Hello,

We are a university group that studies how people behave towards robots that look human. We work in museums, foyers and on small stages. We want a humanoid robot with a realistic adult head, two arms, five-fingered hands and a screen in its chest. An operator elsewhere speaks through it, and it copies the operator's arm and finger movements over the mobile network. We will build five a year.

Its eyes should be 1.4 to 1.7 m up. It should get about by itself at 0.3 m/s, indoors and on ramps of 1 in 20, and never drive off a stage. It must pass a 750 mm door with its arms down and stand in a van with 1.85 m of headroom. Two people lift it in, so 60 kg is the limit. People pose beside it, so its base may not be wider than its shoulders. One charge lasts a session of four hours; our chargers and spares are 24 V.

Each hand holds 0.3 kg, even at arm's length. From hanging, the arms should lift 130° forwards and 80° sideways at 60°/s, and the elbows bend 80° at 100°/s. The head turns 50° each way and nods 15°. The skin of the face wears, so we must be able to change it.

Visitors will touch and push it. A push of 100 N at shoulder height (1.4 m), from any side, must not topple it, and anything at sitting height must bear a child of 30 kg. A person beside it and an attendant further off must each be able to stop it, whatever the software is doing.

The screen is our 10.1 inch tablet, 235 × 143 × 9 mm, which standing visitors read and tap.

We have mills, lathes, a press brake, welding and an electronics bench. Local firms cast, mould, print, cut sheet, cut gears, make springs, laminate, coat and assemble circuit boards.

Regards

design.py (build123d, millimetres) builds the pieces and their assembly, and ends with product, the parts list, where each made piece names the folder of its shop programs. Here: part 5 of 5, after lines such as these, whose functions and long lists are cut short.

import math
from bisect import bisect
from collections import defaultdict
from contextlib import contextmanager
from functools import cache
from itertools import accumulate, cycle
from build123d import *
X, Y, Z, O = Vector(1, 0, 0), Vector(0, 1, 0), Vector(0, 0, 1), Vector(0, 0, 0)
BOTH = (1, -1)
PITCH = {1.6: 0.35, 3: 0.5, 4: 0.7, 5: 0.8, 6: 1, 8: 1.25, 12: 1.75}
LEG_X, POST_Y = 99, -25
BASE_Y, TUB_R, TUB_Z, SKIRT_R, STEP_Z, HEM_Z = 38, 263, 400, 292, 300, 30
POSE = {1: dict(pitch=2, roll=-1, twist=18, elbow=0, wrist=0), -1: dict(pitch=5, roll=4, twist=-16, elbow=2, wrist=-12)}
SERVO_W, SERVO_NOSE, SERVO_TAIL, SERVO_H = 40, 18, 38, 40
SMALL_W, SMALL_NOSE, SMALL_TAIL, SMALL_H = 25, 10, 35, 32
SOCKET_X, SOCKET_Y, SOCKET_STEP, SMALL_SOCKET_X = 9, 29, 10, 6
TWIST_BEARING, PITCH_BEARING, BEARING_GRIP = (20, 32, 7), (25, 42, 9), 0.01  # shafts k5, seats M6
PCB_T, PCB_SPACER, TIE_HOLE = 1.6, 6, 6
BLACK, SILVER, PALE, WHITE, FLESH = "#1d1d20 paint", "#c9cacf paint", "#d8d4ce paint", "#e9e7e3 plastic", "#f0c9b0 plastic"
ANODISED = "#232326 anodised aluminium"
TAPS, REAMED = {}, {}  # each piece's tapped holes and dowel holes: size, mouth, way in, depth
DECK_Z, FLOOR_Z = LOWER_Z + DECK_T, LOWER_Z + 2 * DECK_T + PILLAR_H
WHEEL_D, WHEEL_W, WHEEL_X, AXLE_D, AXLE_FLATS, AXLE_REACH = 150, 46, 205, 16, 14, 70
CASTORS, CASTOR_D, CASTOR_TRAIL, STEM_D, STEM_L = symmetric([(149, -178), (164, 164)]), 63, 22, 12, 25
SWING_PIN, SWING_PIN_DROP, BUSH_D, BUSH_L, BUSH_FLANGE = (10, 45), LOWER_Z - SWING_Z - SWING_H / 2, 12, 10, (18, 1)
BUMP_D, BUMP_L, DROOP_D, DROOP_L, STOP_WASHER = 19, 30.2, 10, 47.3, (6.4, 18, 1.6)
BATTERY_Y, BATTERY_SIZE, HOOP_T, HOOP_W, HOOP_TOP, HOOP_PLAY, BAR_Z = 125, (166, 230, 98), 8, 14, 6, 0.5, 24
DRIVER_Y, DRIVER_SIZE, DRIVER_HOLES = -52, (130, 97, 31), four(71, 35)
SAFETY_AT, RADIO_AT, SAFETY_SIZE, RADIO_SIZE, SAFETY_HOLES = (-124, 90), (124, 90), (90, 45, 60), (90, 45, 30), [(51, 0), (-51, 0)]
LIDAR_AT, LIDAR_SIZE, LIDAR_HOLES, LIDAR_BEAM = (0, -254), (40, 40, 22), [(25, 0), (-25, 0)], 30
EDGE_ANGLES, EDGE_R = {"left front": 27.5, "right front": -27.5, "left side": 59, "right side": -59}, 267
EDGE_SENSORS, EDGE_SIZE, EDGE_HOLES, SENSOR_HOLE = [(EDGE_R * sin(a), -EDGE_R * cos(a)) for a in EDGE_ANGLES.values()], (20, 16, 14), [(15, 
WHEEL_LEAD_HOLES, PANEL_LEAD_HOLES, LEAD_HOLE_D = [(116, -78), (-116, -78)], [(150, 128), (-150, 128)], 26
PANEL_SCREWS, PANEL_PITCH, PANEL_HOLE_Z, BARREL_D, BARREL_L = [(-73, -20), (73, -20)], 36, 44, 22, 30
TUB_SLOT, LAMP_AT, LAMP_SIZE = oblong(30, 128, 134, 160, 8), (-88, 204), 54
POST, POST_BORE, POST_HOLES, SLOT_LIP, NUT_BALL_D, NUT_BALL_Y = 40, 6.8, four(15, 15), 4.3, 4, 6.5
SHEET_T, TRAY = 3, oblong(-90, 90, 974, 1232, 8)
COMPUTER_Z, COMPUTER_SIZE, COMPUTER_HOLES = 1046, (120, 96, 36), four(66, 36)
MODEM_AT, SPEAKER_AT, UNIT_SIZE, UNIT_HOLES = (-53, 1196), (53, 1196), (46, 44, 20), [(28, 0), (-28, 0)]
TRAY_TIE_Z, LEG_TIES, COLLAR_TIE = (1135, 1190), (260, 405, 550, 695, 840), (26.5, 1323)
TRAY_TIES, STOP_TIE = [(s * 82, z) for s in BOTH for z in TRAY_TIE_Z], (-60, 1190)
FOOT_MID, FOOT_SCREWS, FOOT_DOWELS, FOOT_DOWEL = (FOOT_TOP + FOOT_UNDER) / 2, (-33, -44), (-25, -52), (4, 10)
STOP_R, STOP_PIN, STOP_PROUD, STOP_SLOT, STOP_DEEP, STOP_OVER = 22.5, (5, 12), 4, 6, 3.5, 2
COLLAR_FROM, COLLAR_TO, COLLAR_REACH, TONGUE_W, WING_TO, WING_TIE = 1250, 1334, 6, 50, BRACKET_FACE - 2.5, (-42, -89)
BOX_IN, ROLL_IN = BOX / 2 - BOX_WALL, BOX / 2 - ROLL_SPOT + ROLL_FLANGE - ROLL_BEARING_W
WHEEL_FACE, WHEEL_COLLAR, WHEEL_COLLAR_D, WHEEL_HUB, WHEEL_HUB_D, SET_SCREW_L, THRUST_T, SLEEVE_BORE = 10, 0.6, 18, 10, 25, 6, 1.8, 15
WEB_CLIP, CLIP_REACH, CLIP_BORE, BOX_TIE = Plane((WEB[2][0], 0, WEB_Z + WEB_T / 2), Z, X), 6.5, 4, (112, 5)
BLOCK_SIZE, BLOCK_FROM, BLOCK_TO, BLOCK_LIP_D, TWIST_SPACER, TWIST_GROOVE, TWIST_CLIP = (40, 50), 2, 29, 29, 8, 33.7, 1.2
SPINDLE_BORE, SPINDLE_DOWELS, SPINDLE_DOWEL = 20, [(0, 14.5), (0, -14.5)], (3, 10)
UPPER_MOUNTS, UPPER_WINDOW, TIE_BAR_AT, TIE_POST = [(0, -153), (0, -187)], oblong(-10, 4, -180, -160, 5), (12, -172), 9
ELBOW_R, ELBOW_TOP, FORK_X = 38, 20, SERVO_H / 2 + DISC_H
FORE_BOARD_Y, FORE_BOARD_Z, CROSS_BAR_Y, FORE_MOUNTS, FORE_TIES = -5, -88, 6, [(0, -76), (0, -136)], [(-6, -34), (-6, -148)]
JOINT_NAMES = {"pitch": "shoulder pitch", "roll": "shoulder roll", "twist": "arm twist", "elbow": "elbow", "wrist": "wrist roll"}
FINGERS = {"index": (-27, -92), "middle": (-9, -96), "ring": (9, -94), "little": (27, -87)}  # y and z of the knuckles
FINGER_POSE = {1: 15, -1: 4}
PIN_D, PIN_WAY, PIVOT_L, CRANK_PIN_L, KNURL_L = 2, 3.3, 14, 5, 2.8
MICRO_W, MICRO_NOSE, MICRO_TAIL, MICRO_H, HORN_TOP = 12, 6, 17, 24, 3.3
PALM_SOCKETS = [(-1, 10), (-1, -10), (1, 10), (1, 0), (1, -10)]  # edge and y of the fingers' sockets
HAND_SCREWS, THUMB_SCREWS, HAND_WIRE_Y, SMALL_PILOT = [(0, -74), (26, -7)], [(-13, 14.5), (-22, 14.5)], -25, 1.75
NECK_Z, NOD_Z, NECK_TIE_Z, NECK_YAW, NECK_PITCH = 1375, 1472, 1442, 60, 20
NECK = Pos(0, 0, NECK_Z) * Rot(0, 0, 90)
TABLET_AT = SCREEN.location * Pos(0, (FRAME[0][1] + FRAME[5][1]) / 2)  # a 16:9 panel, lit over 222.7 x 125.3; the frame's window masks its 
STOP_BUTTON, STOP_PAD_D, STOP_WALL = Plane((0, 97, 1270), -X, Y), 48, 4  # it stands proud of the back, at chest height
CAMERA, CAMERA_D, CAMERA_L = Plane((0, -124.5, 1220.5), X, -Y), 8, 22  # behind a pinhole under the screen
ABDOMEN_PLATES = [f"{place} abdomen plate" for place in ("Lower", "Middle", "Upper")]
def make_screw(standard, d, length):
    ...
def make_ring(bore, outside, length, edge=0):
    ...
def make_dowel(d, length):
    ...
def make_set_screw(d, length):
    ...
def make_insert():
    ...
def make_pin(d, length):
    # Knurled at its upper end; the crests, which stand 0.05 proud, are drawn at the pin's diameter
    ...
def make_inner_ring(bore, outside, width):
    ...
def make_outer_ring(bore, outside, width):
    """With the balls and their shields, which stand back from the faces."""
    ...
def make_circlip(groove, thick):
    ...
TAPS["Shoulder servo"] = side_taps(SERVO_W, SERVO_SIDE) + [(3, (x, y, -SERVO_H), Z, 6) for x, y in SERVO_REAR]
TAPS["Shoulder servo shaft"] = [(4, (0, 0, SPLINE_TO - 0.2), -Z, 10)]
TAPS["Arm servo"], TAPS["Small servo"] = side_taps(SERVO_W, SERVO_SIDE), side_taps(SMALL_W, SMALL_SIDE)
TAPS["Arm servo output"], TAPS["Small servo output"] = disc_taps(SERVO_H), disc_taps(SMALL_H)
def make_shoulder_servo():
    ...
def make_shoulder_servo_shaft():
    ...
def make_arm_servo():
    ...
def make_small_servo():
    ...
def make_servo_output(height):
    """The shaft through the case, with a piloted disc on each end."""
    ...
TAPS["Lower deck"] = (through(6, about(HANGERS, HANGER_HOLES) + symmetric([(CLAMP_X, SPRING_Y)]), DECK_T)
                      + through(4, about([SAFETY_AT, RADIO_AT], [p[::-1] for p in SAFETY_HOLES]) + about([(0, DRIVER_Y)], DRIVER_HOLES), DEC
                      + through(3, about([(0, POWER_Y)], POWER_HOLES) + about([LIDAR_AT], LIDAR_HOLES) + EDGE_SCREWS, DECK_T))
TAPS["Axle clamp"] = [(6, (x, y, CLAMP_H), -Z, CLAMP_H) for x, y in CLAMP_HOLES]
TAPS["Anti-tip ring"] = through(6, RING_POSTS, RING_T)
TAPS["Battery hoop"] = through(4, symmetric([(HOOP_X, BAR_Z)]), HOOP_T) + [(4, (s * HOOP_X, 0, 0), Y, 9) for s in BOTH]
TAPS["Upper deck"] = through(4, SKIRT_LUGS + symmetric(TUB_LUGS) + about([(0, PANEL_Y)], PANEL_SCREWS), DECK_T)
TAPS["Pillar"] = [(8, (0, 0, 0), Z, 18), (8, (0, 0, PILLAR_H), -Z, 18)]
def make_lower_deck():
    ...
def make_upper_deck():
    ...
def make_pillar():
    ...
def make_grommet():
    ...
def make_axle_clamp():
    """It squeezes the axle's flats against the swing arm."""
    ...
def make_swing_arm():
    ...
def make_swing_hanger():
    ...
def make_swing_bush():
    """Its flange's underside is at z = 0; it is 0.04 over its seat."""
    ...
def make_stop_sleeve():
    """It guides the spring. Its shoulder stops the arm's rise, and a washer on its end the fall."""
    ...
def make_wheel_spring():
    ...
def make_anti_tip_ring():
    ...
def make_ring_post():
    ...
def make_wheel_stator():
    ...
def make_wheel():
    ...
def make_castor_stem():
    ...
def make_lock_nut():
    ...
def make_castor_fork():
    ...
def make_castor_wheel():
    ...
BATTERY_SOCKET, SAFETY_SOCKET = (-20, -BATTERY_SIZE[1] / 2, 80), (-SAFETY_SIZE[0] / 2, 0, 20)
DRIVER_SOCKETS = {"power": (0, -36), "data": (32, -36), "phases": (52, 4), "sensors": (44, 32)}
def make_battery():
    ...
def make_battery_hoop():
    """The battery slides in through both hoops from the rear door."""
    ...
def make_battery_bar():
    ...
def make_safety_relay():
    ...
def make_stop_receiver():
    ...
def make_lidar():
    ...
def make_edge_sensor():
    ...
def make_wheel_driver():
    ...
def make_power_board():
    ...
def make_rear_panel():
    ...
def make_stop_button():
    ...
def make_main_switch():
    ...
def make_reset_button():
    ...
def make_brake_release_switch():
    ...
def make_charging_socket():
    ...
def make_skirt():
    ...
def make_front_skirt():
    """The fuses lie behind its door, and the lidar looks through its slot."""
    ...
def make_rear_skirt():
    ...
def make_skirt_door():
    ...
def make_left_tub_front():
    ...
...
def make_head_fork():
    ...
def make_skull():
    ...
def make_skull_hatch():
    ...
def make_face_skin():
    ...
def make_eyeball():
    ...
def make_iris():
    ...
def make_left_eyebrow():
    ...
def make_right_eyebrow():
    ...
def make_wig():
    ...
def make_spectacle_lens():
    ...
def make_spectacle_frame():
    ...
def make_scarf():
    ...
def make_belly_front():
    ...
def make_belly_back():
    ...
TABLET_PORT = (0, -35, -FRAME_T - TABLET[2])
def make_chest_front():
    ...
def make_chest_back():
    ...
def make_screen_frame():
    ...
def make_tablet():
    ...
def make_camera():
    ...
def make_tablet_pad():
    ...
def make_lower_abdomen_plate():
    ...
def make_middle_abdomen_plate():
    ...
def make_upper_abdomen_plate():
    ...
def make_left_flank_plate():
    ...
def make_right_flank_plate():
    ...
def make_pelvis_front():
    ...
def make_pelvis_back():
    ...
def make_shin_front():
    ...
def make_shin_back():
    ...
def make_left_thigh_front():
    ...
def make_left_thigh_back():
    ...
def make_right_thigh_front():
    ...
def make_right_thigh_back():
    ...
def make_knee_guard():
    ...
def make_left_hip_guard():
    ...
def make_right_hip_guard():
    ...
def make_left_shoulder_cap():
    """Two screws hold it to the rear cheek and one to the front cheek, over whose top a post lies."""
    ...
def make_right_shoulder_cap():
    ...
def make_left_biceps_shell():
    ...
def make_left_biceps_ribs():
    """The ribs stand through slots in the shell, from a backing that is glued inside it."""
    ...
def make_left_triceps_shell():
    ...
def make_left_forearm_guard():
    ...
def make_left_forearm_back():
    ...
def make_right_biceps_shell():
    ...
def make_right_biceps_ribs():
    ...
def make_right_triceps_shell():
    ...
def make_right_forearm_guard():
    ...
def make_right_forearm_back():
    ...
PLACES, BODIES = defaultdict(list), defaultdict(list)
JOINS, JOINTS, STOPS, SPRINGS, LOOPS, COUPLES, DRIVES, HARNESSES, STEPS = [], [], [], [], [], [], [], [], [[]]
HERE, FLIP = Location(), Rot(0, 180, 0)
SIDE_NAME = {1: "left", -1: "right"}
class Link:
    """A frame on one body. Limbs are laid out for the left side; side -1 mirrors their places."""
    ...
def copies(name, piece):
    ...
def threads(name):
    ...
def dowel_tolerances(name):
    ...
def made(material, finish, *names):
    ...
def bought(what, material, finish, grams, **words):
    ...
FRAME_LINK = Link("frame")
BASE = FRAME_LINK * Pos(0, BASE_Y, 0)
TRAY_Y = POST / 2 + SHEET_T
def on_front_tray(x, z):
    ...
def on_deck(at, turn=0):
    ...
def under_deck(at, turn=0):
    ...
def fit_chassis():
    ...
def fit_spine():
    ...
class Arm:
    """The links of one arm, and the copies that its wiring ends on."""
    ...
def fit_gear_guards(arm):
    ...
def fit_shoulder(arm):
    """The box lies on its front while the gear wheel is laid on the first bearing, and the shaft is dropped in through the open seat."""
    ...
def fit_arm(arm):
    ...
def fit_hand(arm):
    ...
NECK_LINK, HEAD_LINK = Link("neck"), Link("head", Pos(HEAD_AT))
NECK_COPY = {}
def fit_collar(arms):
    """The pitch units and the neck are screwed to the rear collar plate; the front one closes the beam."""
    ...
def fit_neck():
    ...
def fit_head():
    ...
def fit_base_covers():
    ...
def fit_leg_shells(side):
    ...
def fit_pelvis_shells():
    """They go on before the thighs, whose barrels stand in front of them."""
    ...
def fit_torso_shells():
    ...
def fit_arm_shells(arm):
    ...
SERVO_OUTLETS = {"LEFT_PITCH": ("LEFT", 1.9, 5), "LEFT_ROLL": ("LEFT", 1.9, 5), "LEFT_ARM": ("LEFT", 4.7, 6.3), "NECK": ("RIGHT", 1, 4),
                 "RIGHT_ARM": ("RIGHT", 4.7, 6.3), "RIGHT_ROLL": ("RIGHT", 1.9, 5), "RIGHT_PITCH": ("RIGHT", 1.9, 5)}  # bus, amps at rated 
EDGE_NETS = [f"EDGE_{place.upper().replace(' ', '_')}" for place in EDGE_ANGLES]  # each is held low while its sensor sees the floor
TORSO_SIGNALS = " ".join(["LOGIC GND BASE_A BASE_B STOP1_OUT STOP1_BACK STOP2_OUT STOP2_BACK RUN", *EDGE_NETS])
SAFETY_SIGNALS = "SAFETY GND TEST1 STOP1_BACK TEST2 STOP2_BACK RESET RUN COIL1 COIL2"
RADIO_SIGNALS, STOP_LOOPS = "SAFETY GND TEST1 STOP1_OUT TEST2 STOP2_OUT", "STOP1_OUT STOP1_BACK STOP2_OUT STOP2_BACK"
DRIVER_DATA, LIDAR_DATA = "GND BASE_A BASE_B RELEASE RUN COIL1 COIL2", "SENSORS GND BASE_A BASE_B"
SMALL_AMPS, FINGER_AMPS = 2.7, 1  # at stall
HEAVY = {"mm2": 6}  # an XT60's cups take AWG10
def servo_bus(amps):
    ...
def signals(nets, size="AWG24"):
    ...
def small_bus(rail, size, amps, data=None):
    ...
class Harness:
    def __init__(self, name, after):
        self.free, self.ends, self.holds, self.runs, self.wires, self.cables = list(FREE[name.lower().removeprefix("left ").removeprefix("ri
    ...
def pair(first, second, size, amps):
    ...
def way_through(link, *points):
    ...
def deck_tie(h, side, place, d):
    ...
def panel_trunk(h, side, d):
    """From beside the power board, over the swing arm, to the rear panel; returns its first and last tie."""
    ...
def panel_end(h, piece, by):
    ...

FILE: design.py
def wire_base():
    power, driver = "Power board-1", BASE * Pos(0, DRIVER_Y, DECK_Z + DRIVER_SIZE[2])
    h = Harness("Battery lead", power)
    a, b = h.plug("battery", "Battery-1", "XT60", on_deck((0, BATTERY_Y)), BATTERY_SOCKET, -Y, X, **HEAVY), h.board(power, "J1", keyed="male; the others are female", **HEAVY)
    h.run(a, *way_through(BASE, (-28, -60, 178), (-41, -112, 170)), b)
    h.wire(a, b, pair("GND", "BATTERY", "AWG10", 28))

    h = Harness("Wheel supply", power)
    a, b = h.board(power, "J5"), h.plug("driver", "Wheel driver-1", "XT30", driver, DRIVER_SOCKETS["power"], Z, X)
    h.run(a, BASE.point(8, -107, 170), b)
    h.wire(a, b, pair("GND", "WHEELS", "AWG16", 8))

    h = Harness("Wheel data", power)
    a, b = h.board(power, "J11", keyed="by reach"), h.plug("driver", "Wheel driver-1", "JST XH 7", driver, DRIVER_SOCKETS["data"], Z, X)
    h.run(a, BASE.point(36, -104, 155), b, cover="twisted")
    h.wire(a, b, signals(DRIVER_DATA))

    for k, side in enumerate(BOTH, 1):
        base, top, axle = Link("frame", BASE.frame, side), Link("frame", driver.frame, side), Vector(WHEEL_X - AXLE_REACH, 0, WHEEL_D / 2)
        h = Harness(f"{SIDE_NAME[side].title()} wheel leads", power)
        phases = [(net, colour, 4) for net, colour in zip("UVW", ("yellow", "green", "blue"))]
        sensors = [(net, colour, 0.03) for net, colour in zip(("+5V", "GND", "HALL_U", "HALL_V", "HALL_W", "ENC_A", "ENC_B"), ("red", "black", "yellow", "green", "blue", "white", "grey"))]
        sensors += [("BRAKE_A", "brown", 0.4), ("BRAKE_B", "violet", 0.4)]
        for name, by, kind, d, cores, off in (("phases", "MR30", "3x0.75 cable", 5, phases, 3.5), ("sensors", "JST PHD 2x5", "9x0.14 screened cable", 5.7, sensors, -3.5)):
            a, b = h.plug(f"motor_{name}", f"Wheel stator-{k}", "lead", base, axle + Y * off, -X, Z), h.plug(name, "Wheel driver-1", by, top, DRIVER_SOCKETS[name], Z, X, keyed="by reach")
            (x, y), (u, v) = WHEEL_LEAD_HOLES[0], DRIVER_SOCKETS[name]
            h.run(a, *way_through(base, (x - off - 16, -30, 58), (x - off, y, 93), (x - off - 6, y - 2, 150)), top.point(u + 24, v - 14, 54), b)
            h.cable(a, b, kind, d, cores)

    for k, ((place, turn), at, net) in enumerate(zip(EDGE_ANGLES.items(), EDGE_SENSORS, EDGE_NETS), 1):
        h, base = Harness(f"{place.capitalize()} edge sensor", power), Link("frame", BASE.frame, 1 if turn > 0 else -1)
        a, b = h.board(power, f"J{12 + k}", keyed="any socket serves"), h.plug("sensor", f"Edge sensor-{k}", "JST PH 3", under_deck(at, turn), O, -Z, X)
        if "front" in place:
            h.run(a, base.point(86, -242, 130), b, cover="twisted")
        else:
            h.run(a, *way_through(base, (100, -220, 124), (162, -200, 102)), deck_tie(h, base.side, "sensor", 3), base.point(208, -126, 116), b, cover="twisted")
        h.wire(a, b, signals(f"SENSORS GND {net}"))

    h = Harness("Lidar lead", power)
    a, b = h.board(power, "J12"), h.plug("lidar", "Lidar-1", "JST PH 4", under_deck(LIDAR_AT), O, -Z, X)
    h.run(a, BASE.point(-8, -242, 128), b, cover="twisted")
    h.wire(a, b, signals(LIDAR_DATA))

    for piece, ref, at, side, nets, d, points in (("Safety relay", "J9", SAFETY_AT, -1, SAFETY_SIGNALS, 5.6, [(-32, -108, 148), (-72, -102, 136), (-89, -70, 106)]),
                                                  ("Stop receiver", "J10", RADIO_AT, 1, RADIO_SIGNALS, 4.4, [(80, -165, 140), (92, -120, 116), (91, -70, 101)])):
        h = Harness(piece, power)
        a, b = h.board(power, ref), h.plug("unit", f"{piece}-1", f"pluggable 3.81 {len(nets.split())}", on_deck(at, 90), SAFETY_SOCKET, -X, Y)
        h.run(a, *way_through(BASE, *points), deck_tie(h, side, "safety", d), b, cover="ties")
        h.wire(a, b, signals(nets))

    h = Harness("Panel power", "@panel")
    first, last = panel_trunk(h, -1, 10.6)
    for a, over, b, points, cores in (
            (h.board(power, "J2", keyed="by reach", **HEAVY), [(-90, -178, 168), (-132, -172, 122)], panel_end(h, "Main switch", "ferrule"), [], pair("+24V", "FUSED", "AWG10", 28)),
            (h.board(power, "J3"), [(-98, -142, 140), (-128, -146, 112)], panel_end(h, "Charging socket", "solder"), [(-44, 182, 228)], pair("GND", "CHARGE", "AWG18", 5)),
            (h.board(power, "J7"), [(-96, -188, 130), (-144, -170, 104)], h.plug("lamp", "Drive lamp-1", "JST PH 2", BASE, (*LAMP_AT, TUB_Z), -Z, X),
             [(-70, 160, 240), (-105, 170, 310)], pair("LAMP", "GND", "AWG24", 0.04))):
        h.run(a, *way_through(BASE, *over), first)
        h.run(last, *way_through(BASE, *points), b)
        h.wire(a, b, cores)

    h = Harness("Panel controls", "@panel")
    a, (first, last) = h.board(power, "J4", keyed="by reach"), panel_trunk(h, 1, 3.6)
    h.run(a, *way_through(BASE, (92, -188, 132), (132, -160, 108)), first)
    for k, (piece, net) in enumerate((("Reset button", "RESET"), ("Brake release switch", "RELEASE"))):
        b = panel_end(h, piece, "ferrule")
        h.run(last, b, cover="twisted")
        h.wire(a, b, signals(f"IDLE {net}"), skip=2 * k)


def up_the_leg(h, side, d):
    """Ties up the front of a leg's post, and the way on through the rear tray's window."""
    leg = Link("frame", HERE, side)
    ties = [h.hold(leg, (LEG_X, POST_Y - (POST + d) / 2 - 0.3, z), Z, tie=f"Leg post-{BOTH.index(side) + 1}") for z in LEG_TIES]
    return [*ties, *way_through(leg, (88, -51, 870), (80, -53, 906), (66, -26, 946), (50, 4, 985), (45, 25, 1012))]


def tray_tie(h, side, z, **words):
    return h.hold(FRAME_LINK, (side * 94, TRAY_Y - SHEET_T / 2, z), Z, tie="Rear tray-1", **words)


def wire_torso():
    hub, last, computer = "Servo board-1", "Limb board-1", on_front_tray(0, COMPUTER_Z)

    def port(name, by):
        return h.plug("computer", "Computer-1", by, computer, (COMPUTER_PORTS[name], COMPUTER_SIZE[1] / 2, PORT_Z), Y, X)

    h = Harness("Torso supply", last)
    a, b = h.board("Power board-1", "J6", keyed="by reach", **HEAVY), h.board(hub, "J1", **HEAVY)
    h.run(a, *way_through(BASE, (80, -106, 164), (LEG_X - 2, -95, 200)), *up_the_leg(h, 1, 11.2), b, cover="braid")  # it lies on the pelvis plate and the rear tray
    h.wire(a, b, pair("GND", "SERVOS", "AWG10", 18))

    h = Harness("Torso signals", last)
    a, b = h.board("Power board-1", "J8"), h.board(hub, "J11")
    h.run(a, *way_through(BASE, (-45, -144, 158), (-86, -114, 172), (-LEG_X, -97, 205)), *up_the_leg(h, -1, 6.2), (-41, 62, 1028), b, cover="twisted")
    h.wire(a, b, pair("LOGIC", "GND", "AWG20", 1.6) + signals(TORSO_SIGNALS)[2:])

    h = Harness("Stop loops", last)
    button = FRAME_LINK * STOP_BUTTON * Pos(0, 0, -BARREL_L)
    a, b = h.board(hub, "J12"), h.plug("button", "Stop button-1", "ferrule", button, O, -Z, X, pitch=4.5)
    h.run(a, (-64, 58, 1105), (-66, 38, 1150), h.hold(FRAME_LINK, (STOP_TIE[0], TRAY_Y + 2.1, STOP_TIE[1]), Z, tie="Rear tray-1"), (-52, 44, 1232), (-40, 56, 1290), (-10, 42, 1284), b, cover="twisted")
    h.wire(a, b, signals(STOP_LOOPS))

    h = Harness("Computer supply", last)
    a, b = h.board(hub, "J10"), port("power", "Micro-Fit 2x2")
    h.run(a, (46, 62, 1056), (88, 34, 1095), tray_tie(h, 1, TRAY_TIE_Z[0]), (95, -2, 1165), (85, -36, 1158), (53, -39, 1128), b, cover="twisted")
    h.wire(a, b, pair("LOGIC", "GND", "AWG20", 1.4))

    h = Harness("Servo board USB", last)
    a, b = h.board(hub, "J9"), port("servos", "USB-A")
    h.run(a, (-72, 58, 1076), tray_tie(h, -1, TRAY_TIE_Z[0]), (-97, -5, 1172), (-88, -36, 1168), (-55, -42, 1152), b)
    h.cable(a, b, "4x0.08 USB data cable", 3.2, [("VBUS", "red", 0.01), ("USB_DM", "white", 0.01), ("USB_DP", "green", 0.01), ("GND", "black", 0.01)])

    h = Harness("Modem USB", last)
    a, b = port("modem", "USB-A"), h.plug("modem", "Modem-1", "USB-C", on_front_tray(*MODEM_AT), UNIT_PORT, Y, X)
    h.run(a, (-28, -60, 1180), (-42, -72, 1240), (-50, -53, 1262), b)
    h.cable(a, b, "USB cable", 3.5, amps=0.8)

    h = Harness("Tablet USB", last)
    a, b = port("tablet", "USB-A"), h.plug("tablet", "Tablet-1", "USB-C", FRAME_LINK * TABLET_AT, TABLET_PORT, -Z, X)
    h.run(a, (16, -48, 1165), (22, -52, 1215), b)
    h.cable(a, b, "USB cable", 3.5, amps=1.6)

    h = Harness("Camera USB", "Camera-1")
    a, b = h.plug("camera", "Camera-1", "lead", FRAME_LINK * CAMERA, (0, 0, -CAMERA_L), -Z, X), port("camera", "USB-A")
    h.ends[b]["after"] = "@chest"
    h.run(a, (-4, -66, 1222), (-8, -42, 1195), (-8, -62, 1160), b)
    h.cable(a, b, "USB cable", 2.5, amps=0.2)

    h = Harness("Speaker lead", last)
    a, b = h.plug("speaker", "Speaker-1", "lead", on_front_tray(*SPEAKER_AT), (-14, -UNIT_PORT[1], UNIT_PORT[2]), -Y, X), port("speaker", "JST XH 2")
    h.run(a, b, cover="twisted")
    h.wire(a, b, pair("AUDIO", "GND", "AWG24", 1))


def bus_plug(h, key, copy, link, at, out):
    return h.plug(key, copy, "Micro-Fit 2x2", link, at, out, X, keyed="either socket serves")


def outlet(h, rail, **words):
    return h.board("Servo board-1", f"J{2 + list(SERVO_OUTLETS).index(rail)}", keyed="by coloured sleeves", **words)


def wire_outlet(h, a, b, rail):
    bus, amps, _ = SERVO_OUTLETS[rail]
    h.wire(a, b, servo_bus(amps), [f"{rail}>SERVOS", "GND", f"{bus}_A>A", f"{bus}_B>B"])


def small_plug(h, copy, link, s):
    return h.plug("servo", copy, "JST EH 3", link, (s * SMALL_SOCKET_X, SOCKET_Y, SOCKET_STEP - SMALL_H), -Z, X)


def wire_neck():
    board = "Limb board-1"
    h = Harness("Neck bus", board)
    a, b = outlet(h, "NECK"), h.board(board, "J1")
    h.run(a, (12, 68, 1154), b, cover="twisted")
    h.wire(a, b, servo_bus(1), ["NECK>+24V", "GND", "RIGHT_A>BUS_A", "RIGHT_B>BUS_B"])

    h = Harness("Neck yaw lead", "@neck")
    a, b = h.board(board, "J2", keyed="either socket serves"), small_plug(h, NECK_COPY["yaw"], FRAME_LINK * NECK, -1)
    h.run(a, (-34, 48, 1210), (-36, 22, 1241), (-27, -4, 1275), b, cover="twisted")
    h.wire(a, b, small_bus("+12V", "AWG24", SMALL_AMPS))

    h = Harness("Neck pitch lead", "Head fork-1")
    a, b = h.board(board, "J3", keyed="either socket serves"), small_plug(h, NECK_COPY["nod"], NECK_LINK * NOD_SERVO, -1)
    h.run(a, (-22, 48, 1215), h.hold(FRAME_LINK, (-COLLAR_TIE[0], TRAY_Y + 2, COLLAR_TIE[1]), Z, tie="Rear collar plate-1"), (-8, 36, 1385), (18, 32, 1420),
          h.hold(NECK_LINK, (0, SMALL_W / 2 + SHEET_T + 2, NECK_TIE_Z), -X, tie=NECK_COPY["plate"]), (-22, 13, 1442), b, cover="twisted")
    h.wire(a, b, small_bus("+12V", "AWG24", SMALL_AMPS))


def wire_arm(arm):
    name, copy, body = arm.name.title(), arm.copy, Link("frame", HERE, arm.side)
    box, yoke, upper, fore, hand = arm.shoulder, arm.yoke, arm.upper, arm.fore, arm.hand

    def tail(joint, link, s):
        return bus_plug(h, joint, copy[joint], link, (s * SOCKET_X, SERVO_TAIL, -SERVO_H / 2), Y)

    def step(joint, link, s):
        return bus_plug(h, joint, copy[joint], link, (s * SOCKET_X, SOCKET_Y, SOCKET_STEP - SERVO_H), -Z)

    # Plugged into the roll servo before that goes into the box, and threaded through the pitch axle as the box goes on
    h, boxed, hung = Harness(f"{name} shoulder", f"@{arm.name} roll servo"), {"after": copy["boxed"]}, {"after": copy["hung"]}
    rails = [f"{name.upper()}_{string}" for string in ("PITCH", "ROLL", "ARM")]
    pitch, roll, twist = tail("pitch", arm.root * PITCH_SERVO, 1), tail("roll", box * ROLL_SERVO, 1), step("twist", upper * TWIST_SERVO, 1)
    h.ends[pitch] |= boxed
    h.ends[twist] |= hung
    fork, wing = tray_tie(h, arm.side, TRAY_TIE_Z[1], **boxed), h.hold(arm.root, (WING_TIE[0], TRAY_Y + 3.1, WING_TIE[1]), Z, tie="Rear collar plate-1", **boxed)
    for rail, servo, over in zip(rails, (pitch, roll, twist), ((60, 60, 1124), (50, 66, 1134), (40, 70, 1144))):
        plug = outlet(h, rail, **boxed)
        h.run(plug, *way_through(body, over, (92, 44, 1156)), fork, cover="twisted")
        wire_outlet(h, plug, servo, rail)
    h.run(fork, body.point(90, 6, 1236), pitch, cover="twisted")
    h.run(fork, *way_through(body, (95, 26, 1226), (74, 26, 1272)), wing, cover="twisted")
    h.run(wing, *way_through(arm.root, (-40, 29, -50), (-42, 29, -12), (-42, 14, 3), (-21, 1, 3), (20, 2, 3)), roll, cover="twisted")
    h.run(wing, *way_through(arm.root, (-46, 29, -50), (-48, 28, -16), (-46, 10, -4), (-21, -1, -3), (20, -1, -3), (38, 1, -14), (58, 3, -25)), h.hold(box, (*BOX_TIE, 2.2 - BOX_IN), X, tie=copy["box"]),
          *way_through(box, (145, 5, -16), (170, 5, -6)), h.hold(yoke * WEB_CLIP, (0, -CLIP_REACH, CLIP_BORE / 2 + 1), -X, by=copy["clip"], **hung),
          *way_through(upper, (39, 0, -100), (39, -4, -135)), h.hold(upper, (TIE_BAR_AT[0] + TIE_POST + 4.7, 0, TIE_BAR_AT[1] + 8), -Z, tie=copy["tie bar"], **hung),
          *way_through(upper, (12, 3, -185), (-18, 8, -174)), twist, cover="twisted")

    h = Harness(f"{name} elbow", copy["hung"])
    a, b = step("twist", upper * TWIST_SERVO, -1), step("elbow", upper * ELBOW_SERVO, 1)
    h.run(a, *way_through(upper, (-18, -9, -170), (26, -9, -186)), b, cover="twisted")
    h.wire(a, b, servo_bus(2.8))

    h = Harness(f"{name} forearm", copy["hung"])
    a, b = step("elbow", upper * ELBOW_SERVO, -1), h.board(copy["board"], "J1")
    h.run(a, upper.point(33, 6, -212), fore.point(35, -2, -8), h.hold(fore, (FORK_X + SHEET_T + 2.3, -9, FORE_TIES[0][1]), -Z, tie=copy["fore plate"]),
          *way_through(fore, (30, -22, -56), (12, -36, -61)), b, cover="twisted")
    h.wire(a, b, servo_bus(1), ["SERVOS>+24V", "GND", "A>BUS_A", "B>BUS_B"])

    h = Harness(f"{name} wrist", copy["hung"])
    a, b = h.board(copy["board"], "J2"), small_plug(h, copy["wrist"], fore * WRIST_SERVO, 1)
    h.run(a, *way_through(fore, (4 * arm.side, -22, -130), (-3, 0, -140), (-6, 25, -146)), b, cover="twisted")
    h.wire(a, b, small_bus("+12V", "AWG24", SMALL_AMPS))

    h = Harness(f"{name} hand", copy["handed"])
    a, b = h.board(copy["board"], "J4"), h.board(copy["palm board"], "J1")
    h.run(a, fore.point(10, -28, -124), h.hold(fore, (FORK_X - 1.8, -10, FORE_TIES[1][1]), -Z, tie=copy["fore plate"]), *way_through(fore, (4, -26, -180), (0, -26, -215)),
          h.hold(hand, (0, HAND_WIRE_Y, -5), -Z, tie=copy["palm"]), *way_through(hand, (11, -25, -12), (18, -28, -24)), b)
    h.wire(a, b, small_bus("+6V", "AWG22", len(DIGITS) * FINGER_AMPS, "AWG26"))

    h = Harness(f"{name} fingers", copy["palm board"])
    for (digit, (at, out, points)), (edge, y) in zip(FINGER_LEADS.items(), PALM_SOCKETS):
        a = h.plug(digit, copy[digit], "lead", hand, at, out, Z, pitch=1)
        k = 2 + PALM_SOCKETS.index((edge, y * arm.side))
        b = h.board(copy["palm board"], f"J{k}", keyed="any socket serves")
        h.run(a, *way_through(hand, *points), b)
        h.wire(a, b, small_bus(f"+6V>FINGER{k}", "AWG28", FINGER_AMPS))


# Where each finger servo's lead leaves its case, which way, and how it is led
FINGER_LEADS = {"thumb": ((THUMB * Pos(-MICRO_W / 2, -18.5, 38)).position, -Plane(THUMB).x_dir, [(2, -30.5, -11), (15, -26, -17)]), "middle": ((MICRO_W / 2, -28, -39), X, []),
                "ring": ((MICRO_W / 2, 28, -22), X, []), "little": ((MICRO_W / 2, 22, -58), X, [(16, 28, -42)]), "index": ((MICRO_W / 2, -15, -55), X, [(18, -11, -55), (21, 10, -53), (19, 25, -48)])}


def wire_robot(arms):
    wire_base()
    wire_torso()
    wire_neck()
    for arm in arms:
        wire_arm(arm)


def fit_robot():
    arms = [Arm(side) for side in BOTH]
    fit_chassis()
    fit_spine()
    fit_collar(arms)
    fit_neck()
    for arm in arms:
        fit_gear_guards(arm)
        fit_shoulder(arm)
        fit_arm(arm)
        fit_hand(arm)
        fit_arm_shells(arm)
    fit_pelvis_shells()
    for side in BOTH:
        fit_leg_shells(side)
    fit_base_covers()
    fit_torso_shells()
    fit_head()
    wire_robot(arms)


# ---------------------------------------------------------------- Parts list

SHOULDER_SERVO = "brushless bus servo 24 V (18 to 30 V), RS485, 8.3 N m stall, 390 deg/s, 5.6 A, 4096-step multi-turn encoder, serrated shaft"
ARM_SERVO = "brushless bus servo 24 V (18 to 30 V), RS485, 8.3 N m stall, 390 deg/s, 5.6 A, 4096-step encoder"
SMALL_SERVO = "bus servo 12 V, TTL, 2.9 N m stall, 270 deg/s, 2.7 A, 4096-step encoder"
FINGER_SERVO = "micro bus servo 6 V, TTL, 0.23 N m stall, 600 deg/s, 1 A"
HUB_MOTOR = "brushless hub motor wheel 150 mm, 24 V 100 W, 5 N m, 12 N m peak, with Hall sensors, encoder and a spring-applied brake of 10 N m"
CASTOR = "swivel castor 63 mm, 60 kg, with a stem M12 x 25"
PITCH_BALL, ROLL_BALL = "ball bearing 6905-2Z, 25 x 42 x 9", "flanged ball bearing FR8-2Z with 1/2 inch hexagon bore"
SCREWS = {"Cap screw": "ISO4762", "Button screw": "ISO7380", "Tapping screw": "TAPPING", "Set screw": "ISO4026", "Dowel": "ISO2338", "Insert": "INSERT"}
BARREL_THREAD = [{"male": True, "d": BARREL_D, "pitch": 1, "from": [0, 0, 0], "to": [0, 0, -14]}]


def handed(*names):
    return [f"{side} {name}" for name in names for side in ("Left", "Right")]

def parts_list():
    pieces = {
        **made("mild steel S235", BLACK, "Lower deck", "Anti-tip ring"),
        **made("aluminium 6061-T6", ANODISED, "Upper deck", "Pitch bracket", "End block", "Yoke cheek", "Yoke web", "Bearing block", "Upper arm plate", "Forearm plate", "Neck plate"),
        **made("aluminium 6061-T6", "aluminium", "Pillar", "Axle clamp", "Pelvis plate", "Front tray", "Rear tray", "Flange adapter", "Battery hoop", "Battery bar", *SPACERS),
        **made("aluminium 6061-T6", "aluminium", "Swing arm", "Swing hanger", "Stop sleeve", "Ring post"),
        **made("spring steel", "steel", "Wheel spring"),
        **made("aluminium 7075-T6", "aluminium", "Spindle"),
        **made("aluminium 6063-T6", ANODISED, "Leg post", "Spine", *handed("shoulder box")),
        **made("aluminium 5052-H32", ANODISED, "Rear panel", "Front collar plate", "Rear collar plate", "Head fork"),
        **made("steel C45", "blackened steel", "Pitch axle", "Roll shaft"),
        **made("alloy steel 42CrMo4", "blackened steel", "Pinion", "Pitch gear", "Gear wheel"),
        **made("stainless steel 304", "stainless steel", "Short push link", "Long push link", "First link", "Second link"),
        **made("PA12", PALE, "Skirt", "Front skirt", "Rear skirt", "Skirt door", *handed("tub front", "tub rear")),
        **made("PA12", BLACK, *[f"{part} {half}" for part in ("Shin", "Pelvis", "Belly", "Chest") for half in ("front", "back")],
               "Elbow cover", "Shoulder sleeve", *handed("box end", "gear guard", "thigh front", "thigh back", "biceps shell", "forearm back")),
        **made("PA12", SILVER, "Knee guard", *ABDOMEN_PLATES, *handed("hip guard", "flank plate", "triceps shell", "biceps ribs", "forearm guard")),
        **made("PA12", "#dededf paint", "Screen frame", *handed("shoulder cap")),
        **made("PA12", WHITE, "Knuckle", "First segment", "Thumb segment", "Middle segment", "Fingertip", *handed("palm", "hand cover", "thumb cover")),
        **made("PA12", "black plastic", "Wrist shim", "Neck shim", "Cross bar", "Tie bar"),
        **made("PA12", FLESH.replace("plastic", "paint"), "Skull", "Skull hatch"),
        **made("silicone", FLESH, "Face skin"),
        **made("resin", "white plastic", "Eyeball"),
        **made("foam", "black foam", "Tablet pad"),
        **made("FR4", "green plastic", "Power board", "Servo board", "Palm board"),
        **made("FR4", "black plastic", "Limb board"),
        "Shoulder servo": bought(SHOULDER_SERVO, "aluminium", "black paint", 175), "Shoulder servo shaft": bought(SHOULDER_SERVO, "steel", "steel", 25),
        "Arm servo": bought(ARM_SERVO, "aluminium", "black paint", 170), "Arm servo output": bought(ARM_SERVO, "steel", "steel", 30),
        "Small servo": bought(SMALL_SERVO, "PA6-GF30", "black plastic", 46), "Small servo output": bought(SMALL_SERVO, "aluminium", "aluminium", 14),
        "Finger servo": bought(FINGER_SERVO, "PA6-GF30", "black plastic", 12), "Finger servo horn": bought(FINGER_SERVO, "aluminium", "aluminium", 1),
        "Wheel stator": bought(HUB_MOTOR, "steel", "steel", 1200), "Wheel": bought(HUB_MOTOR, "aluminium", "black rubber", 1100),
        "Castor stem": bought(CASTOR, "steel", "zinc steel", 110, threads=[{"male": True, "d": STEM_D, "pitch": PITCH[STEM_D], "from": [0, 0, 0], "to": [0, 0, STEM_L]}]),
        "Lock nut M12": {"bought": "ISO7040 M12"},
        "Castor fork": bought(CASTOR, "steel", "zinc steel", 160), "Castor wheel": bought(CASTOR, "PA6", "grey plastic", 80),
        "Pitch bearing inner": bought(PITCH_BALL, "bearing steel 100Cr6", "steel", 15), "Pitch bearing outer": bought(PITCH_BALL, "bearing steel 100Cr6", "steel", 27),
        "Roll bearing inner": bought(ROLL_BALL, "bearing steel 100Cr6", "steel", 8), "Roll bearing outer": bought(ROLL_BALL, "bearing steel 100Cr6", "steel", 16),
        "Spindle bearing inner": {"bought": "BEARING 6804"}, "Spindle bearing outer": {"bought": "BEARING 6804"},
        "Pitch circlip": bought("circlip DIN 471, 25 x 1.2", "spring steel", "blackened steel", 2, flexible=True),
        "Spindle circlip": bought("inverted circlip JV 32 x 1.2, without lugs", "spring steel", "blackened steel", 2, flexible=True),
        "Battery": bought("LiFePO4 battery pack 25.6 V 25 Ah with 40 A BMS, protection and thermistor", "ABS", "#24467a plastic", 5800),
        "Wheel driver": bought("two-channel brushless servo driver 18 to 36 V, 2 x 10 A peak, quick-stop input, two-channel safe torque off, two brake outputs with a release input, RS485", "aluminium", "black paint", 420),
        "Computer": bought("fanless computer 9 to 36 V 15 W, four USB ports of 2 A, amplifier output", "aluminium", "dark grey paint", 520),
        "Modem": bought("5G and Wi-Fi modem, USB, 5 V 4 W, built-in aerials", "ABS", "black plastic", 70),
        "Speaker": bought("boxed speaker 4 ohm 5 W", "ABS", "black plastic", 60),
        "Tablet": bought("10.1 inch panel tablet with microphone, USB-C 5 V 8 W", "glass", "#2b2d3c plastic", 480),
        "Camera": bought("wide-angle USB camera 8 mm, 5 V 1 W, with its lead", "stainless steel", "black paint", 8),
        "Lidar": bought("2D lidar 12 m, 9 to 30 V 2 W, RS485", "ABS", "black plastic", 55),
        "Edge sensor": bought("infrared floor sensor 10 to 30 V 0.5 W, open collector", "ABS", "black plastic", 8),
        "Safety relay": bought("two-channel safety relay 20 to 30 V 2 W, monitored reset, one instant output and two with 0.5 s delay", "PA6", "yellow plastic", 220),
        "Stop receiver": bought("receiver of a fail-safe radio stop, 10 to 30 V 2 W, two contacts, built-in aerial", "ABS", "grey plastic", 110),
        "Stop button": bought("latching emergency stop button 22 mm, two normally closed contacts, 24 V 3 A", "PA6", "red plastic", 40, threads=BARREL_THREAD),
        "Reset button": bought("push button 22 mm, normally open, 24 V 3 A", "PA6", "blue plastic", 25, threads=BARREL_THREAD),
        "Brake release switch": bought("key switch 22 mm, 24 V 3 A", "PA6", "black plastic", 35, threads=BARREL_THREAD),
        "Main switch": bought("rotary battery switch 22 mm, 32 V 40 A", "PA6", "black plastic", 45, threads=BARREL_THREAD),
        "Charging socket": bought("keyed two-pole female charging socket 22 mm, 30 V 7 A", "PA6", "black plastic", 25, threads=BARREL_THREAD),
        "Ring nut": bought("ring nut M22 x 1", "PA6", "black plastic", 2, threads=[{"male": False, "d": BARREL_D, "pitch": 1, "from": [0, 0, 0], "to": [0, 0, 5]}]),
        "Drive lamp": bought("self-adhesive amber LED tile lamp 24 V 1 W", "PC", "#d9962e plastic", 25),
        "Grip pad": bought("self-adhesive polyurethane pad 9 x 1, white", "rubber", "#e9e7e3 rubber", 0.1),
        "Cable clip": bought("nylon P-clip for 4 mm", "PA6", "black plastic", 0.5),
        "Horn screw": bought("shoulder screw M1.6, shoulder 2 x 1.7", "alloy steel 42CrMo4", "blackened steel", 0.2, threads=[{"male": True, "d": 1.6, "pitch": 0.35, "from": [0, 0, 0], "to": [0, 0, -2.4]}]),
        "Grommet": bought("push-in rubber grommet for a 26 mm hole in 6 mm plate, bore 20", "rubber", "black rubber", 4),
        "Slot nut": bought("self-holding slot nut M5 with a spring ball, for 8 mm slots", "steel", "zinc steel", 15),
        "Thermal pad": bought("self-adhesive soft silicone thermal pad 3 W/mK, 40 x 20 x 7, squeezed to 6", "silicone", "grey rubber", 16),
        "Board spacer": bought("nylon spacer 3.2 x 6 x 6", "PA6", "white plastic", 0.2),
        "Washer M4": bought("large washer ISO 7093 M4", "steel", "zinc steel", 1), "Washer M5": bought("large washer 5.3 x 18 x 1.2", "steel", "zinc steel", 2),
        "Washer M6": bought("large washer ISO 7093 M6", "steel", "zinc steel", 3),
        "Swing bush": bought("flanged plain bush 10 x 12 x 10, dry-running polymer", "PA6", "dark grey plastic", 1),
        **{name: bought(f"hinge pin for plastics {PIN_D} x {length}, knurled at one end", "steel C45", "steel", round(length / 40, 2)) for name, length in (("Pivot pin", PIVOT_L), ("Crank pin", CRANK_PIN_L))},
        "Iris": bought("glass iris 13 mm, dark brown", "glass", "#2a1a12 plastic", 1),
        "Wig": bought("short dark wig with fringe, on a stretch cap", "fabric", "#26201d fabric", 90),
        **{name: bought("eyebrow hair, its roots punched into the skin", "fabric", "#4a372c fabric", 0.3) for name in handed("eyebrow")},
        "Spectacle frame": bought("spectacles with a thin metal frame", "stainless steel", "chrome", 9, flexible=True), "Spectacle lens": bought("spectacles with a thin metal frame", "PC", "clear", 2),
        "Scarf": bought("knitted scarf", "fabric", "#38533c fabric", 110),
        **{name: {"bought": f"{standard} {name.split()[-1]}"} for name in PLACES for kind, standard in SCREWS.items() if name.startswith(kind)},
    }
    for name in TAPS:
        pieces[name]["threads"] = threads(name)
    return pieces


def gesture(side, fingers=None, thumb=0, **angles):
    name, rest = SIDE_NAME[side], POSE[side]
    move = {f"{name} {JOINT_NAMES[joint]}": angle - rest[joint] for joint, angle in (rest | angles).items()}
    return move | {f"{name} {digit}": 0 if fingers is None else fingers - FINGER_POSE[side] for digit in FINGERS} | {f"{name} thumb": thumb}


WAVE = {"pitch": 85, "roll": 35, "elbow": 85, "wrist": -60}
OFFER = {1: {"pitch": 30, "roll": 25, "twist": 35, "elbow": 70, "wrist": 70}, -1: {"pitch": 20, "roll": 18, "twist": 30, "elbow": 70, "wrist": 60}}

if __name__ == "__main__":
    fit_robot()
    assembly = Compound(children=[
        *copies("Lower deck", make_lower_deck()),  # Lower deck
        *copies("Grommet", make_grommet()),  # Grommet
        *copies("Swing hanger", make_swing_hanger()),  # Swing hanger
        *copies("Stop sleeve", make_stop_sleeve()),  # Stop sleeve
        *copies("Wheel spring", make_wheel_spring()),  # Wheel spring
        *copies("Swing arm", make_swing_arm()),  # Swing arm
        *copies("Swing bush", make_swing_bush()),  # Swing bush
        *copies("Washer M6", make_ring(*STOP_WASHER)),  # Washer M6
        *copies("Axle clamp", make_axle_clamp()),  # Axle clamp
        *copies("Wheel stator", make_wheel_stator()),  # Wheel stator
        *copies("Wheel", make_wheel()),  # Wheel
        *copies("Pillar", make_pillar()),  # Pillar
        *copies("Castor stem", make_castor_stem()),  # Castor stem
        *copies("Lock nut M12", make_lock_nut()),  # Lock nut M12
        *copies("Ring post", make_ring_post()),  # Ring post
        *copies("Anti-tip ring", make_anti_tip_ring()),  # Anti-tip ring
        *copies("Castor fork", make_castor_fork()),  # Castor fork
        *copies("Castor wheel", make_castor_wheel()),  # Castor wheel
        *copies("Battery", make_battery()),  # Battery
        *copies("Battery hoop", make_battery_hoop()),  # Battery hoop
        *copies("Battery bar", make_battery_bar()),  # Battery bar
        *copies("Safety relay", make_safety_relay()),  # Safety relay
        *copies("Stop receiver", make_stop_receiver()),  # Stop receiver
        *copies("Lidar", make_lidar()),  # Lidar
        *copies("Edge sensor", make_edge_sensor()),  # Edge sensor
        *copies("Wheel driver", make_wheel_driver()),  # Wheel driver
        *copies("Board spacer", make_ring(3.2, 6, PCB_SPACER)),  # Board spacer
        *copies("Power board", make_power_board()),  # Power board
        *copies("Upper deck", make_upper_deck()),  # Upper deck
        *copies("Leg post", make_leg_post()),  # Leg post
        *copies("Rear panel", make_rear_panel()),  # Rear panel
        *copies("Charging socket", make_charging_socket()),  # Charging socket
        *copies("Ring nut", make_ring(BARREL_D, 29, 5)),  # Ring nut
        *copies("Stop button", make_stop_button()),  # Stop button
        *copies("Reset button", make_reset_button()),  # Reset button
        *copies("Brake release switch", make_brake_release_switch()),  # Brake release switch
        *copies("Main switch", make_main_switch()),  # Main switch
        *copies("Slot nut", make_slot_nut()),  # Slot nut
        *copies("Pelvis plate", make_pelvis_plate()),  # Pelvis plate
        *copies("Spine", make_spine()),  # Spine
        *copies("Front tray", make_front_tray()),  # Front tray
        *copies("Rear tray", make_rear_tray()),  # Rear tray
        *copies("Computer", make_computer()),  # Computer
        *copies("Modem", make_modem()),  # Modem
        *copies("Speaker", make_speaker()),  # Speaker
        *copies("Servo board", make_servo_board()),  # Servo board
        *copies("Thermal pad", make_thermal_pad()),  # Thermal pad
        *copies("Limb board", make_limb_board()),  # Limb board
        *copies("Rear collar plate", make_rear_collar_plate()),  # Rear collar plate
        *copies("Neck shim", make_neck_shim()),  # Neck shim
        *copies("Bearing block", make_bearing_block()),  # Bearing block
        *copies("Spindle bearing outer", make_outer_ring(*TWIST_BEARING)),  # Spindle bearing outer
        *copies("Spindle bearing inner", make_inner_ring(*TWIST_BEARING)),  # Spindle bearing inner
        *copies("Spindle outer spacer", make_spindle_outer_spacer()),  # Spindle outer spacer
        *copies("Spindle inner spacer", make_spindle_inner_spacer()),  # Spindle inner spacer
        *copies("Spindle circlip", make_circlip(TWIST_GROOVE, TWIST_CLIP)),  # Spindle circlip
        *copies("Spindle", make_spindle()),  # Spindle
        *copies("Small servo", make_small_servo()),  # Small servo
        *copies("Small servo output", make_servo_output(SMALL_H)),  # Small servo output
        *copies("Pitch bracket", make_pitch_bracket()),  # Pitch bracket
        *copies("Pitch axle", make_pitch_axle()),  # Pitch axle
        *copies("Pitch gear", make_pitch_gear()),  # Pitch gear
        *copies("Left gear guard", make_left_gear_guard()),  # Left gear guard
        *copies("Right gear guard", make_right_gear_guard()),  # Right gear guard
        *copies("Pitch bearing outer", make_outer_ring(*PITCH_BEARING)),  # Pitch bearing outer
        *copies("Pitch bearing inner", make_inner_ring(*PITCH_BEARING)),  # Pitch bearing inner
        *copies("Pitch outer spacer", make_pitch_outer_spacer()),  # Pitch outer spacer
        *copies("Pitch inner spacer", make_pitch_inner_spacer()),  # Pitch inner spacer
        *copies("Pitch circlip", make_pitch_circlip()),  # Pitch circlip
        *copies("Shoulder servo", make_shoulder_servo()),  # Shoulder servo
        *copies("Shoulder servo shaft", make_shoulder_servo_shaft()),  # Shoulder servo shaft
        *copies("Washer M4", make_ring(4.3, 12, 1)),  # Washer M4
        *copies("Front collar plate", make_front_collar_plate()),  # Front collar plate
        *copies("Flange adapter", make_flange_adapter()),  # Flange adapter
        *copies("Neck plate", make_neck_plate()),  # Neck plate
        *copies("Head fork", make_head_fork()),  # Head fork
        *copies("End block", make_end_block()),  # End block
        *copies("Left shoulder box", make_left_shoulder_box()),  # Left shoulder box
        *copies("Shoulder sleeve", make_shoulder_sleeve()),  # Shoulder sleeve
        *copies("Pinion", make_pinion()),  # Pinion
        *copies("Roll bearing outer", make_roll_bearing_outer()),  # Roll bearing outer
        *copies("Roll bearing inner", make_roll_bearing_inner()),  # Roll bearing inner
        *copies("Gear wheel", make_gear_wheel()),  # Gear wheel
        *copies("Roll shaft", make_roll_shaft()),  # Roll shaft
        *copies("Roll sleeve", make_roll_sleeve()),  # Roll sleeve
        *copies("Left box end", make_left_box_end()),  # Left box end
        *copies("Right box end", make_right_box_end()),  # Right box end
        *copies("Thrust ring", make_thrust_ring()),  # Thrust ring
        *copies("Yoke cheek", make_yoke_cheek()),  # Yoke cheek
        *copies("Washer M5", make_ring(5.3, 18, 1.2)),  # Washer M5
        *copies("Arm servo", make_arm_servo()),  # Arm servo
        *copies("Arm servo output", make_servo_output(SERVO_H)),  # Arm servo output
        *copies("Yoke web", make_yoke_web()),  # Yoke web
        *copies("Cable clip", make_cable_clip()),  # Cable clip
        *copies("Upper arm plate", make_upper_arm_plate()),  # Upper arm plate
        *copies("Tie bar", make_tie_bar()),  # Tie bar
        *copies("Elbow cover", make_elbow_cover()),  # Elbow cover
        *copies("Forearm plate", make_forearm_plate()),  # Forearm plate
        *copies("Cross bar", make_cross_bar()),  # Cross bar
        *copies("Wrist shim", make_wrist_shim()),  # Wrist shim
        *copies("Left palm", make_left_palm()),  # Left palm
        *copies("Knuckle", make_knuckle()),  # Knuckle
        *copies("First segment", make_first_segment()),  # First segment
        *copies("Thumb segment", make_thumb_segment()),  # Thumb segment
        *copies("Grip pad", make_grip_pad()),  # Grip pad
        *copies("Pivot pin", make_pin(PIN_D, PIVOT_L)),  # Pivot pin
        *copies("First link", make_first_link()),  # First link
        *copies("Crank pin", make_pin(PIN_D, CRANK_PIN_L)),  # Crank pin
        *copies("Middle segment", make_middle_segment()),  # Middle segment
        *copies("Second link", make_second_link()),  # Second link
        *copies("Fingertip", make_fingertip()),  # Fingertip
        *copies("Short push link", make_short_push_link()),  # Short push link
        *copies("Finger servo", make_finger_servo()),  # Finger servo
        *copies("Finger servo horn", make_finger_servo_horn()),  # Finger servo horn
        *copies("Long push link", make_long_push_link()),  # Long push link
        *copies("Left thumb cover", make_left_thumb_cover()),  # Left thumb cover
        *copies("Palm board", make_palm_board()),  # Palm board
        *copies("Left triceps shell", make_left_triceps_shell()),  # Left triceps shell
        *copies("Left biceps shell", make_left_biceps_shell()),  # Left biceps shell
        *copies("Left biceps ribs", make_left_biceps_ribs()),  # Left biceps ribs
        *copies("Left forearm back", make_left_forearm_back()),  # Left forearm back
        *copies("Left forearm guard", make_left_forearm_guard()),  # Left forearm guard
        *copies("Left hand cover", make_left_hand_cover()),  # Left hand cover
        *copies("Left shoulder cap", make_left_shoulder_cap()),  # Left shoulder cap
        *copies("Right shoulder box", make_right_shoulder_box()),  # Right shoulder box
        *copies("Right palm", make_right_palm()),  # Right palm
        *copies("Right thumb cover", make_right_thumb_cover()),  # Right thumb cover
        *copies("Right triceps shell", make_right_triceps_shell()),  # Right triceps shell
        *copies("Right biceps shell", make_right_biceps_shell()),  # Right biceps shell
        *copies("Right biceps ribs", make_right_biceps_ribs()),  # Right biceps ribs
        *copies("Right forearm back", make_right_forearm_back()),  # Right forearm back
        *copies("Right forearm guard", make_right_forearm_guard()),  # Right forearm guard
        *copies("Right hand cover", make_right_hand_cover()),  # Right hand cover
        *copies("Right shoulder cap", make_right_shoulder_cap()),  # Right shoulder cap
        *copies("Left thigh back", make_left_thigh_back()),  # Left thigh back
        *copies("Left thigh front", make_left_thigh_front()),  # Left thigh front
        *copies("Left hip guard", make_left_hip_guard()),  # Left hip guard
        *copies("Shin back", make_shin_back()),  # Shin back
        *copies("Shin front", make_shin_front()),  # Shin front
        *copies("Knee guard", make_knee_guard()),  # Knee guard
        *copies("Right thigh back", make_right_thigh_back()),  # Right thigh back
        *copies("Right thigh front", make_right_thigh_front()),  # Right thigh front
        *copies("Right hip guard", make_right_hip_guard()),  # Right hip guard
        *copies("Rear skirt", make_rear_skirt()),  # Rear skirt
        *copies("Front skirt", make_front_skirt()),  # Front skirt
        *copies("Skirt door", make_skirt_door()),  # Skirt door
        *copies("Insert M4x6", make_insert()),  # Insert M4x6
        *copies("Skirt", make_skirt()),  # Skirt
        *copies("Left tub rear", make_left_tub_rear()),  # Left tub rear
        *copies("Left tub front", make_left_tub_front()),  # Left tub front
        *copies("Right tub rear", make_right_tub_rear()),  # Right tub rear
        *copies("Right tub front", make_right_tub_front()),  # Right tub front
        *copies("Drive lamp", make_drive_lamp()),  # Drive lamp
        *copies("Pelvis back", make_pelvis_back()),  # Pelvis back
        *copies("Pelvis front", make_pelvis_front()),  # Pelvis front
        *copies("Belly back", make_belly_back()),  # Belly back
        *copies("Chest back", make_chest_back()),  # Chest back
        *copies("Chest front", make_chest_front()),  # Chest front
        *copies("Tablet pad", make_tablet_pad()),  # Tablet pad
        *copies("Tablet", make_tablet()),  # Tablet
        *copies("Camera", make_camera()),  # Camera
        *copies("Screen frame", make_screen_frame()),  # Screen frame
        *copies("Belly front", make_belly_front()),  # Belly front
        *copies("Lower abdomen plate", make_lower_abdomen_plate()),  # Lower abdomen plate
        *copies("Middle abdomen plate", make_middle_abdomen_plate()),  # Middle abdomen plate
        *copies("Upper abdomen plate", make_upper_abdomen_plate()),  # Upper abdomen plate
        *copies("Left flank plate", make_left_flank_plate()),  # Left flank plate
        *copies("Right flank plate", make_right_flank_plate()),  # Right flank plate
        *copies("Skull", make_skull()),  # Skull
        *copies("Eyeball", make_eyeball()),  # Eyeball
        *copies("Iris", make_iris()),  # Iris
        *copies("Skull hatch", make_skull_hatch()),  # Skull hatch
        *copies("Face skin", make_face_skin()),  # Face skin
        *copies("Left eyebrow", make_left_eyebrow()),  # Left eyebrow
        *copies("Right eyebrow", make_right_eyebrow()),  # Right eyebrow
        *copies("Spectacle frame", make_spectacle_frame()),  # Spectacle frame
        *copies("Spectacle lens", make_spectacle_lens()),  # Spectacle lens
        *copies("Wig", make_wig()),  # Wig
        *copies("Scarf", make_scarf()),  # Scarf
        *copies("Button screw M3x10", make_screw("ISO7380", 3, 10)),  # Button screw M3x10
        *copies("Button screw M3x16", make_screw("ISO7380", 3, 16)),  # Button screw M3x16
        *copies("Button screw M3x20", make_screw("ISO7380", 3, 20)),  # Button screw M3x20
        *copies("Button screw M3x6", make_screw("ISO7380", 3, 6)),  # Button screw M3x6
        *copies("Button screw M3x8", make_screw("ISO7380", 3, 8)),  # Button screw M3x8
        *copies("Button screw M4x10", make_screw("ISO7380", 4, 10)),  # Button screw M4x10
        *copies("Button screw M4x12", make_screw("ISO7380", 4, 12)),  # Button screw M4x12
        *copies("Button screw M4x14", make_screw("ISO7380", 4, 14)),  # Button screw M4x14
        *copies("Button screw M4x8", make_screw("ISO7380", 4, 8)),  # Button screw M4x8
        *copies("Button screw M5x12", make_screw("ISO7380", 5, 12)),  # Button screw M5x12
        *copies("Cap screw M3x12", make_screw("ISO4762", 3, 12)),  # Cap screw M3x12
        *copies("Cap screw M3x30", make_screw("ISO4762", 3, 30)),  # Cap screw M3x30
        *copies("Cap screw M4x30", make_screw("ISO4762", 4, 30)),  # Cap screw M4x30
        *copies("Cap screw M4x8", make_screw("ISO4762", 4, 8)),  # Cap screw M4x8
        *copies("Cap screw M6x12", make_screw("ISO4762", 6, 12)),  # Cap screw M6x12
        *copies("Cap screw M6x20", make_screw("ISO4762", 6, 20)),  # Cap screw M6x20
        *copies("Cap screw M6x40", make_screw("ISO4762", 6, 40)),  # Cap screw M6x40
        *copies("Cap screw M6x55", make_screw("ISO4762", 6, 55)),  # Cap screw M6x55
        *copies("Cap screw M6x80", make_screw("ISO4762", 6, 80)),  # Cap screw M6x80
        *copies("Cap screw M8x20", make_screw("ISO4762", 8, 20)),  # Cap screw M8x20
        *copies("Dowel 3x10", make_dowel(*SPINDLE_DOWEL)),  # Dowel 3x10
        *copies("Dowel 4x10", make_dowel(*FOOT_DOWEL)),  # Dowel 4x10
        *copies("Dowel 5x12", make_dowel(*STOP_PIN)),  # Dowel 5x12
        *copies("Dowel 10x45", make_dowel(*SWING_PIN)),  # Dowel 10x45
        *copies("Horn screw", make_horn_screw()),  # Horn screw
        *copies("Set screw M4x6", make_set_screw(4, SET_SCREW_L)),  # Set screw M4x6
        *copies("Tapping screw 2.2x6.5", make_screw("TAPPING", 2.2, 6.5)),  # Tapping screw 2.2x6.5
        *copies("Tapping screw 2.9x9.5", make_screw("TAPPING", 2.9, 9.5)),  # Tapping screw 2.9x9.5
    ])

    product = {
        "name": "Roborn ME show humanoid with lifelike head",
        "yearly": 5,
        "pieces": parts_list(),
        "tolerances": {name: dowel_tolerances(name) for name in ("Spindle", "Yoke web", "Flange adapter")},
        "bodies": BODIES,
        "joins": JOINS,  # every screw and nut in metal also has medium thread locker
        "joints": JOINTS,  # the ranges are the controller's, which also keeps hands and forearms off the hips and the screen
        "stops": STOPS,
        "springs": SPRINGS,
        "loops": LOOPS,
        "couples": COUPLES,
        "drives": DRIVES,
        "tools": [{"on": f"{SIDE_NAME[side].title()} palm-1", "at": Arm(side).hand.point(-30, 0, -90), "payload_kg": 0.3} for side in BOTH],
        "rolls": {"along": [0, -1, 0], "wheels": [["left wheel", "Wheel-1"], ["right wheel", "Wheel-2"], *[[f"castor {k}", f"Castor wheel-{k}"] for k in range(1, 5)]]},
        "harnesses": HARNESSES,
        "order": STEPS[0],
        "show": [
            {"move": {"roll": 200, "neck yaw": -55, **gesture(1), **gesture(-1, 0, -40, twist=20, **WAVE)}, "seconds": 2},
            {"move": {"neck pitch": -12, **gesture(1), **gesture(-1, 0, -40, twist=-20, **WAVE)}, "seconds": 0.6},
            {"move": {"neck pitch": 0, **gesture(1), **gesture(-1, 0, -40, twist=25, **WAVE)}, "seconds": 0.6},
            {"move": {"neck yaw": 55, "neck pitch": 15, **gesture(1, 0, -55, **OFFER[1]), **gesture(-1, 0, -55, **OFFER[-1])}, "seconds": 2},
            {"move": {"neck yaw": 0, "neck pitch": 8, **gesture(1, 48, -15, **OFFER[1]), **gesture(-1, 48, -15, **OFFER[-1])}, "seconds": 1},
            {"move": {"neck pitch": 0, **gesture(1), **gesture(-1)}, "seconds": 1.3}],
        "spec": {"grams": 59000, "volts": 24, "watts": 125, "run_hours": 4},
    }
